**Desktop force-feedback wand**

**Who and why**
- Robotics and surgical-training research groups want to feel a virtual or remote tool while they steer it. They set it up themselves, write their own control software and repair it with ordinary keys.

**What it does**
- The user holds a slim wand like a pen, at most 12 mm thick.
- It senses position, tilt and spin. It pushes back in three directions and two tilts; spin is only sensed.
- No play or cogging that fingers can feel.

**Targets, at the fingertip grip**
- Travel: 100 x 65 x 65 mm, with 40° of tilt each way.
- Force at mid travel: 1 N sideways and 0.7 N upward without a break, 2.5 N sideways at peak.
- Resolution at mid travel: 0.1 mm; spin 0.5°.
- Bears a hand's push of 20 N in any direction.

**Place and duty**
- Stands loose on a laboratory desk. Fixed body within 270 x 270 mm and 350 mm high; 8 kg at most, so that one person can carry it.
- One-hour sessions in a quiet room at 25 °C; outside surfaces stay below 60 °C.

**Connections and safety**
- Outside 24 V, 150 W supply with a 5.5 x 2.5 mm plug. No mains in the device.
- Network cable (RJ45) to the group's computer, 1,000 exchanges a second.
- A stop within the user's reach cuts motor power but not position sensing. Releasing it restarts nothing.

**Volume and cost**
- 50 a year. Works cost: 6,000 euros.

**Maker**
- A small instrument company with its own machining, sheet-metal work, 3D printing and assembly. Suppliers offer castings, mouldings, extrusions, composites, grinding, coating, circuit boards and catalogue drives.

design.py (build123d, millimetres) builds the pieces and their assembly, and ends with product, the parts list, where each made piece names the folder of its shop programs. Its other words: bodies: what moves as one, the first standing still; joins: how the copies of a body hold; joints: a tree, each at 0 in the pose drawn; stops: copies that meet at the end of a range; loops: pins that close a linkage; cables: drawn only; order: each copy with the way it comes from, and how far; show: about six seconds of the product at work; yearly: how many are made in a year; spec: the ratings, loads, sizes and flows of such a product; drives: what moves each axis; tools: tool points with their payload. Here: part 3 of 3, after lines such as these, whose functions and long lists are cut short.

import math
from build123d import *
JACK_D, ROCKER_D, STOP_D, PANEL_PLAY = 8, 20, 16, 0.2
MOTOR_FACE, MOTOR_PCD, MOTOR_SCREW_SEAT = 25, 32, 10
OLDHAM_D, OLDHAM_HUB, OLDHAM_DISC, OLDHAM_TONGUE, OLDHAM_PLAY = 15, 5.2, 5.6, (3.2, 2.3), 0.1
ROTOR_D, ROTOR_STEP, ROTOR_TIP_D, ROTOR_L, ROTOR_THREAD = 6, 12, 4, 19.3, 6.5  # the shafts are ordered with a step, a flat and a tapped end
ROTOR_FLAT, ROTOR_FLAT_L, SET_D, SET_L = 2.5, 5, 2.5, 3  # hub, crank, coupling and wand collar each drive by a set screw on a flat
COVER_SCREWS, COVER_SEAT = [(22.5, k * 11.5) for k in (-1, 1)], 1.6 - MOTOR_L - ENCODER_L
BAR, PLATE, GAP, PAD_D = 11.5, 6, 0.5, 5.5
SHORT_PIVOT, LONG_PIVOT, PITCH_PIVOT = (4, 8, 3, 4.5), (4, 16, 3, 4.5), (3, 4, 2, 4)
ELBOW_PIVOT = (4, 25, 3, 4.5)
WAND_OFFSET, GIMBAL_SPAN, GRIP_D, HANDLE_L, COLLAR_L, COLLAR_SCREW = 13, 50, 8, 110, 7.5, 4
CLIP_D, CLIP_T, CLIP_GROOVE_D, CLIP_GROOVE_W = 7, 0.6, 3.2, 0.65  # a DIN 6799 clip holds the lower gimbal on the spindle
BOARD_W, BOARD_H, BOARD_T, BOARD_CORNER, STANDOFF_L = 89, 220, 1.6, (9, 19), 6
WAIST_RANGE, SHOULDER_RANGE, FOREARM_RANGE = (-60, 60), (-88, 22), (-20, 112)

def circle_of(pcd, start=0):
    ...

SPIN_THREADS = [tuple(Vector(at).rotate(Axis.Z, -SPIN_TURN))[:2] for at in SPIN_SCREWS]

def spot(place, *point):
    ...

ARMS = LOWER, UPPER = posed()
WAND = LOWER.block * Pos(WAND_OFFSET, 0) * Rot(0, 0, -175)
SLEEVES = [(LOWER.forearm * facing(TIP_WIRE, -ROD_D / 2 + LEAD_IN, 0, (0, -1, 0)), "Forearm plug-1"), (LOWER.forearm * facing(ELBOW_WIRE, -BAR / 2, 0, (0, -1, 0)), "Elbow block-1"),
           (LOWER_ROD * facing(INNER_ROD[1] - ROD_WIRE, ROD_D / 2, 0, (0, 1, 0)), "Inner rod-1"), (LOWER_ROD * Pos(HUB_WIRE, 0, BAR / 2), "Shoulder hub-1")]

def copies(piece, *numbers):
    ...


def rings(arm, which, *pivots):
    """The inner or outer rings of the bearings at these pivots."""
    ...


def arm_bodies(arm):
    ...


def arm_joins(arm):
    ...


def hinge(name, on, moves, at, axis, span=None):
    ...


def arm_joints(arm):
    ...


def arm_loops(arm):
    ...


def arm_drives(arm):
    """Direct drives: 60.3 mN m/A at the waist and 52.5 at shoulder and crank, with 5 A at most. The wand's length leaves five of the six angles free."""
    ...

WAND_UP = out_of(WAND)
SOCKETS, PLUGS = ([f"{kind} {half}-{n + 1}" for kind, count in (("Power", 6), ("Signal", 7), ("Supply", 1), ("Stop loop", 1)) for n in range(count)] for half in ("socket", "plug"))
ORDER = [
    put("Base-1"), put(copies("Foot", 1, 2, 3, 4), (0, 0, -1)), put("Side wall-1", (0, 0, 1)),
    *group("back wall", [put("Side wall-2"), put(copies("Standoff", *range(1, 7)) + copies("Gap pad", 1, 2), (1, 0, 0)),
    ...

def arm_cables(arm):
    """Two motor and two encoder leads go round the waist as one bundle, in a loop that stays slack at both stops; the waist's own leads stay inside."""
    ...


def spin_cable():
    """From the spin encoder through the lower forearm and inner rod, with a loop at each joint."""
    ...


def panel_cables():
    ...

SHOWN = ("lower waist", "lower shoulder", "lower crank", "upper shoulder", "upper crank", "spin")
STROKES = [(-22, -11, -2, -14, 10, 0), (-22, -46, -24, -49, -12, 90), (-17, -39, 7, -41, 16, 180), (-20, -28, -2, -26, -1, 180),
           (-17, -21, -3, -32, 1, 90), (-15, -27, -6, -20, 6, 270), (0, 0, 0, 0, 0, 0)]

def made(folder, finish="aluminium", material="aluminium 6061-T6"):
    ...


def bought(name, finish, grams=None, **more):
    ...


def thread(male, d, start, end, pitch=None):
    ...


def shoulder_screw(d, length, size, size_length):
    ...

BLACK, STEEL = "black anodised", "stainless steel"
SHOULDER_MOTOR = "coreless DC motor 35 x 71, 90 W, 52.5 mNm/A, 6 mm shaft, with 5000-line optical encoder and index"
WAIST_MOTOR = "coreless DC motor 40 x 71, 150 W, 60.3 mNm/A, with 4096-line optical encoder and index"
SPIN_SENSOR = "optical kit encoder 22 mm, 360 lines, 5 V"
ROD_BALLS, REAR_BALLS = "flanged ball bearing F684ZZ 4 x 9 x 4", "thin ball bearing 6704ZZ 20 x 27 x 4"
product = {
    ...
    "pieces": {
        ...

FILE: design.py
        "Round weight": made("round_weight", "brass", "brass C360"), "Half-round weight": made("half_round_weight", "brass", "brass C360"),
        # Can, frame, encoder and rotor are one bought motor, whose winding, brushes and bearings aren't drawn
        "Motor can": bought(SHOULDER_MOTOR, "black paint", 130), "Motor frame": bought(SHOULDER_MOTOR, "aluminium", 196),
        "Motor encoder": bought(SHOULDER_MOTOR, "black plastic", 20, threads=[thread(False, 2, (x, y, COVER_SEAT), (x, y, COVER_SEAT + 7)) for x, y in COVER_SCREWS]),
        "Motor rotor": bought(SHOULDER_MOTOR, STEEL, 16, threads=[thread(False, 2.5, (0, 0, ROTOR_L), (0, 0, ROTOR_L - ROTOR_THREAD))]),
        "Waist motor": bought(WAIST_MOTOR, "black paint", 478, threads=[thread(False, 3, (x, y, 0), (x, y, -6.5)) for x, y in circle_of(MOTOR_PCD, 45)]), "Waist rotor": bought(WAIST_MOTOR, STEEL, 17),
        "Spin encoder": bought(SPIN_SENSOR, "black plastic", 5, threads=[thread(False, 2, (x, y, 0), (x, y, -4.5)) for x, y in SPIN_THREADS]), "Spin disc": bought(SPIN_SENSOR, "aluminium", 1),
        "Waist bearing inner": {"bought": "BEARING 6801"}, "Waist bearing outer": {"bought": "BEARING 6801"},
        "Rear bearing inner": bought(REAR_BALLS, STEEL, 2.3), "Rear bearing outer": bought(REAR_BALLS, STEEL, 3.6),
        "Coupling hub": bought("Oldham coupling hub 15 mm, bore 6, 1 N m", "aluminium", 2.3, threads=[thread(False, SET_D, (0, OLDHAM_D / 2, OLDHAM_HUB / 2), (0, ROTOR_FLAT, OLDHAM_HUB / 2))]),
        "Coupling disc": bought("Oldham coupling disc 15 mm, free of backlash, for 0.2 offset", "black plastic", 1.1, material="acetal (POM)"),
        "Rod bearing inner": bought(ROD_BALLS, STEEL, 0.4), "Rod bearing outer": bought(ROD_BALLS, STEEL, 0.7),
        "Link bearing inner": bought("flanged ball bearing MF84ZZ 4 x 8 x 3", STEEL, 0.2), "Link bearing outer": bought("flanged ball bearing MF84ZZ 4 x 8 x 3", STEEL, 0.4),
        "Pitch bearing inner": bought("flanged ball bearing MF63ZZ 3 x 6 x 2.5", STEEL, 0.1), "Pitch bearing outer": bought("flanged ball bearing MF63ZZ 3 x 6 x 2.5", STEEL, 0.2),
        "Pivot shim": bought("bearing shim 4 x 5.5 x 0.1", STEEL, 0.01), "Pitch shim": bought("bearing shim 3 x 4.2 x 0.1", STEEL, 0.005),
        "Bell spacer": bought("bearing shim 4 x 5.5 x 0.5", STEEL, 0.04),  # picked so that bell crank and crank lie in one plane
        "Spindle clip": bought(f"DIN6799 {CLIP_GROOVE_D}", STEEL, flexible=True),
        "Gap pad": bought("self-adhesive thermal gap pad 18 x 18 x 6.5, 5 W/mK", "grey rubber", 6, material="silicone"),
        "Wave spring": bought("wave spring washer 12.2 x 15, free height 1.2", STEEL, 0.1), "Circlip": bought("circlip DIN 471 12 x 1", "blackened steel", 0.5, flexible=True),
        "Short pivot screw": shoulder_screw(*SHORT_PIVOT), "Long pivot screw": shoulder_screw(*LONG_PIVOT), "Elbow pivot screw": shoulder_screw(*ELBOW_PIVOT), "Pitch screw": shoulder_screw(*PITCH_PIVOT),
        # The screws of the waists, arms and wand go in with a low-strength threadlocker
        "Base screw": bought("ISO10642 M4x20", STEEL), "Wall screw": bought("ISO7380 M3x10", STEEL), "Housing screw": bought("ISO7380 M3x12", STEEL), "Board screw": bought("ISO7380 M3x6", STEEL),
        "Motor screw": bought("ISO4762 M3x20", STEEL), "Clamp screw": bought("ISO4762 M3x20", STEEL), "Lock screw": bought("ISO4762 M4x6", STEEL), "Pinch screw": bought("ISO4762 M2.5x8", STEEL),
        "Weight screw": bought("ISO10642 M3x12", STEEL), "Set screw": bought("ISO4026 M2.5x3", STEEL), "Hub screw": bought("ISO4026 M2.5x3", STEEL),
        "Stop screw": bought("ISO4762 M4x16", STEEL), "Bell screw": bought("ISO7045 M2.5x5", STEEL), "Cover screw": bought("ISO7045 M2x6", STEEL),
        "Mount screw": bought("ISO10642 M2x8", STEEL), "Encoder screw": bought("ISO4762 M2x5", STEEL),
        "Dowel": bought("ISO2338 4x35", STEEL), "Foot": {"bought": "FOOT 12x3"},
        "Standoff": bought("hexagon standoff M3 x 6, male and female", "brass", 1.2, threads=[thread(True, 3, (0, 0, 0), (0, 0, -4)), thread(False, 3, (0, 0, STANDOFF_L), (0, 0, STANDOFF_L - 5))]),
        "Lead sleeve": bought("silicone sleeve 2.4 x 3.3, cut to 2.2", "grey plastic", 0.01, material="silicone"), "Cable tie": bought("cable tie 2.5 x 100", "black plastic", 0.2),
        "Bundle tie": bought("cable tie 2.5 x 100", "black plastic", 0.1),
        "Tie mount": bought("adhesive tie mount 10 x 10, with its tie", "black plastic", 0.4),
        "Grommet": bought("rubber grommet 14 x 18 for a 6 mm panel", "black rubber", 2, material="rubber"),
        "Power socket": bought("JST VH header, 2 ways, 10 A", "white plastic", 0.7), "Power plug": bought("JST VH plug, 2 ways, 10 A", "white plastic", 0.7),
        "Signal socket": bought("JST PH header, 5 ways", "white plastic", 0.3), "Signal plug": bought("JST PH plug, 5 ways", "white plastic", 0.2),
        "Supply socket": bought("Molex Mini-Fit Jr header 5566, 2 ways, 9 A", "white plastic", 1), "Supply plug": bought("Molex Mini-Fit Jr plug 5557, 2 ways, 9 A", "white plastic", 1.2),
        "Stop loop socket": bought("JST XH header, 2 ways, 3 A", "white plastic", 0.2), "Stop loop plug": bought("JST XH plug, 2 ways, 3 A", "white plastic", 0.2),
        "Network jack": bought("RJ45 jack with magnetics HR911105A", "nickel", 5),
        "Supply jack": bought("high-current DC panel jack 5.5 x 2.5, 24 V 10 A", "nickel", 4, threads=[thread(True, JACK_D, (0, 0, 0), (0, 0, -8), 1)]), "Jack nut": {"bought": "ISO4035 M8x1"},
        "Rocker switch": bought("round rocker switch 20 mm, 24 V 10 A", "black plastic", 7, threads=[thread(True, ROCKER_D, (0, 0, 0), (0, 0, -9), 1)]),
        "Switch nut": bought("panel nut M20 x 1", "black plastic", 1, threads=[thread(False, ROCKER_D, (0, 0, 0), (0, 0, 3), 1)]),
        "Stop button": bought("latching emergency stop button 16 mm, 30 mm head, normally closed, 24 V 1 A", "red plastic", 18, threads=[thread(True, STOP_D, (0, 0, 0), (0, 0, -9), 1)]),
        "Stop nut": bought("panel nut M16 x 1", "black plastic", 1, threads=[thread(False, STOP_D, (0, 0, 0), (0, 0, 3), 1)]),
    },
    "bodies": {"frame": ["Base-1"], **arm_bodies(LOWER), **arm_bodies(UPPER),
               "wand": ["Spindle-1", "Wand collar-1", "Handle-1", "Handle cap-1", "Set screw-5", "Pivot shim-11", "Spindle clip-1", "Spin disc-1", *rings(LOWER, "inner", "spin"), *rings(UPPER, "inner", "spin")]},
    "joins": [*arm_joins(LOWER), *arm_joins(UPPER), ["Handle-1", "Wand collar-1", "glue"], ["Handle cap-1", "Handle-1", "glue"],
              ["Spin disc-1", "Spindle-1", "glue"], ["Spindle clip-1", "Spindle-1", "snap"], ["Grommet-1", "Arm wall-1", "snap"], ["Network jack-1", "Board-1", "solder"],
              *[[f"Lead sleeve-{n}", piece, "press"] for n, (_, piece) in enumerate(SLEEVES, 1)],
              *[[name, "Base-1", "glue"] for name in copies("Foot", 1, 2, 3, 4)], *[[name, "Side wall-2", "glue"] for name in copies("Gap pad", 1, 2)],
              *[[name, "Board-1", "solder"] for name in SOCKETS], *[[*pair, "press"] for pair in zip(PLUGS, SOCKETS)]],  # the plugs hold by their contacts and a latch
    "joints": [*arm_joints(LOWER), *arm_joints(UPPER), hinge("spin", "lower gimbal", "wand", WAND.position, WAND_UP)],
    "loops": [*arm_loops(LOWER), *arm_loops(UPPER),
              *[{"between": ["wand", "upper gimbal"], "at": spot(WAND, 0, 0, GIMBAL_SPAN + k * BAR / 2), "axis": WAND_UP} for k in (-1, 1)]],  # one at each bearing
    "stops": [{"joint": f"{arm.name} waist", "at": round(end - arm.pose[0], 1), "between": [f"Waist shaft-{arm.n}", f"Stop screw-{arm.n}"]} for arm in ARMS for end in WAIST_RANGE],
    "drives": [*arm_drives(LOWER), *arm_drives(UPPER)],
    # The wand carries nothing. At mid travel it pushes the hand sideways with 3 N at peak and 1.2 N without a break, and upward with 2 N and 0.8 N.
    "tools": [{"on": "Spindle-1", "at": spot(WAND, 0, 0, GIMBAL_SPAN / 2), "payload_kg": 0}],
    # Rails
    #   +24V   outside supply, 24 V 6.3 A: supply jack, rocker switch, supply plug, fuse F1 in its holder. No mains enters the tower.
    #   VM     +24V through relay K1, whose coil current passes the stop button (stop loop plug) and Q1. A resistor behind the button charges it first.
    #   +5V    U9, 1 A: seven encoders, 0.35 A.     +3V3   U10, 0.3 A: controller U7, Ethernet U8, stop latch U11 and U12
    # The stop button drops K1 and clears the latch, which puts the bridges to sleep. Releasing it starts nothing: the controller sets the latch only at
    # the user's command, when it has read that VM fell during the stop (no welded contact) and is charged again.
    # Motors, 5 A at peak, on two cores of 0.5 mm2: lower shoulder, crank and waist on bridges U1 to U3 and power plugs 1 to 3; the upper ones on U4 to U6 and plugs 4 to 6
    # Encoders, on five cores (5 V, ground, A, B, index), in the same order on signal plugs 1 to 6 and the controller's timers; the spin encoder, with no index, on plug 7.
    # Every axis turns 1:1 and has its index at mid travel, so one sweep of the wand after switching on gives all six angles. One count is 0.05 to 0.08 mm at the wand.
    # The controller shares the supply's 6.3 A among the motors, and holds each to its rated current after a peak. There is no brake and no fan:
    # with all six at their rating, walls and vents shed the tower's 41 W at a rise of about 25 K, and the gap pads keep the waist bridges under 100 C.
    "cables": [*arm_cables(LOWER), *arm_cables(UPPER), spin_cable(), *panel_cables()],
    "order": ORDER,
    "show": [{"move": dict(zip(SHOWN, angles)), "seconds": 0.9} for angles in STROKES],
    "spec": {"grams": 7600,
             "volts": 24, "watts": 150, "loads": [{"on": "Spindle-1", "newtons": 20}]},  # a hand's push that links and bearings must bear; the drives give way to it
}
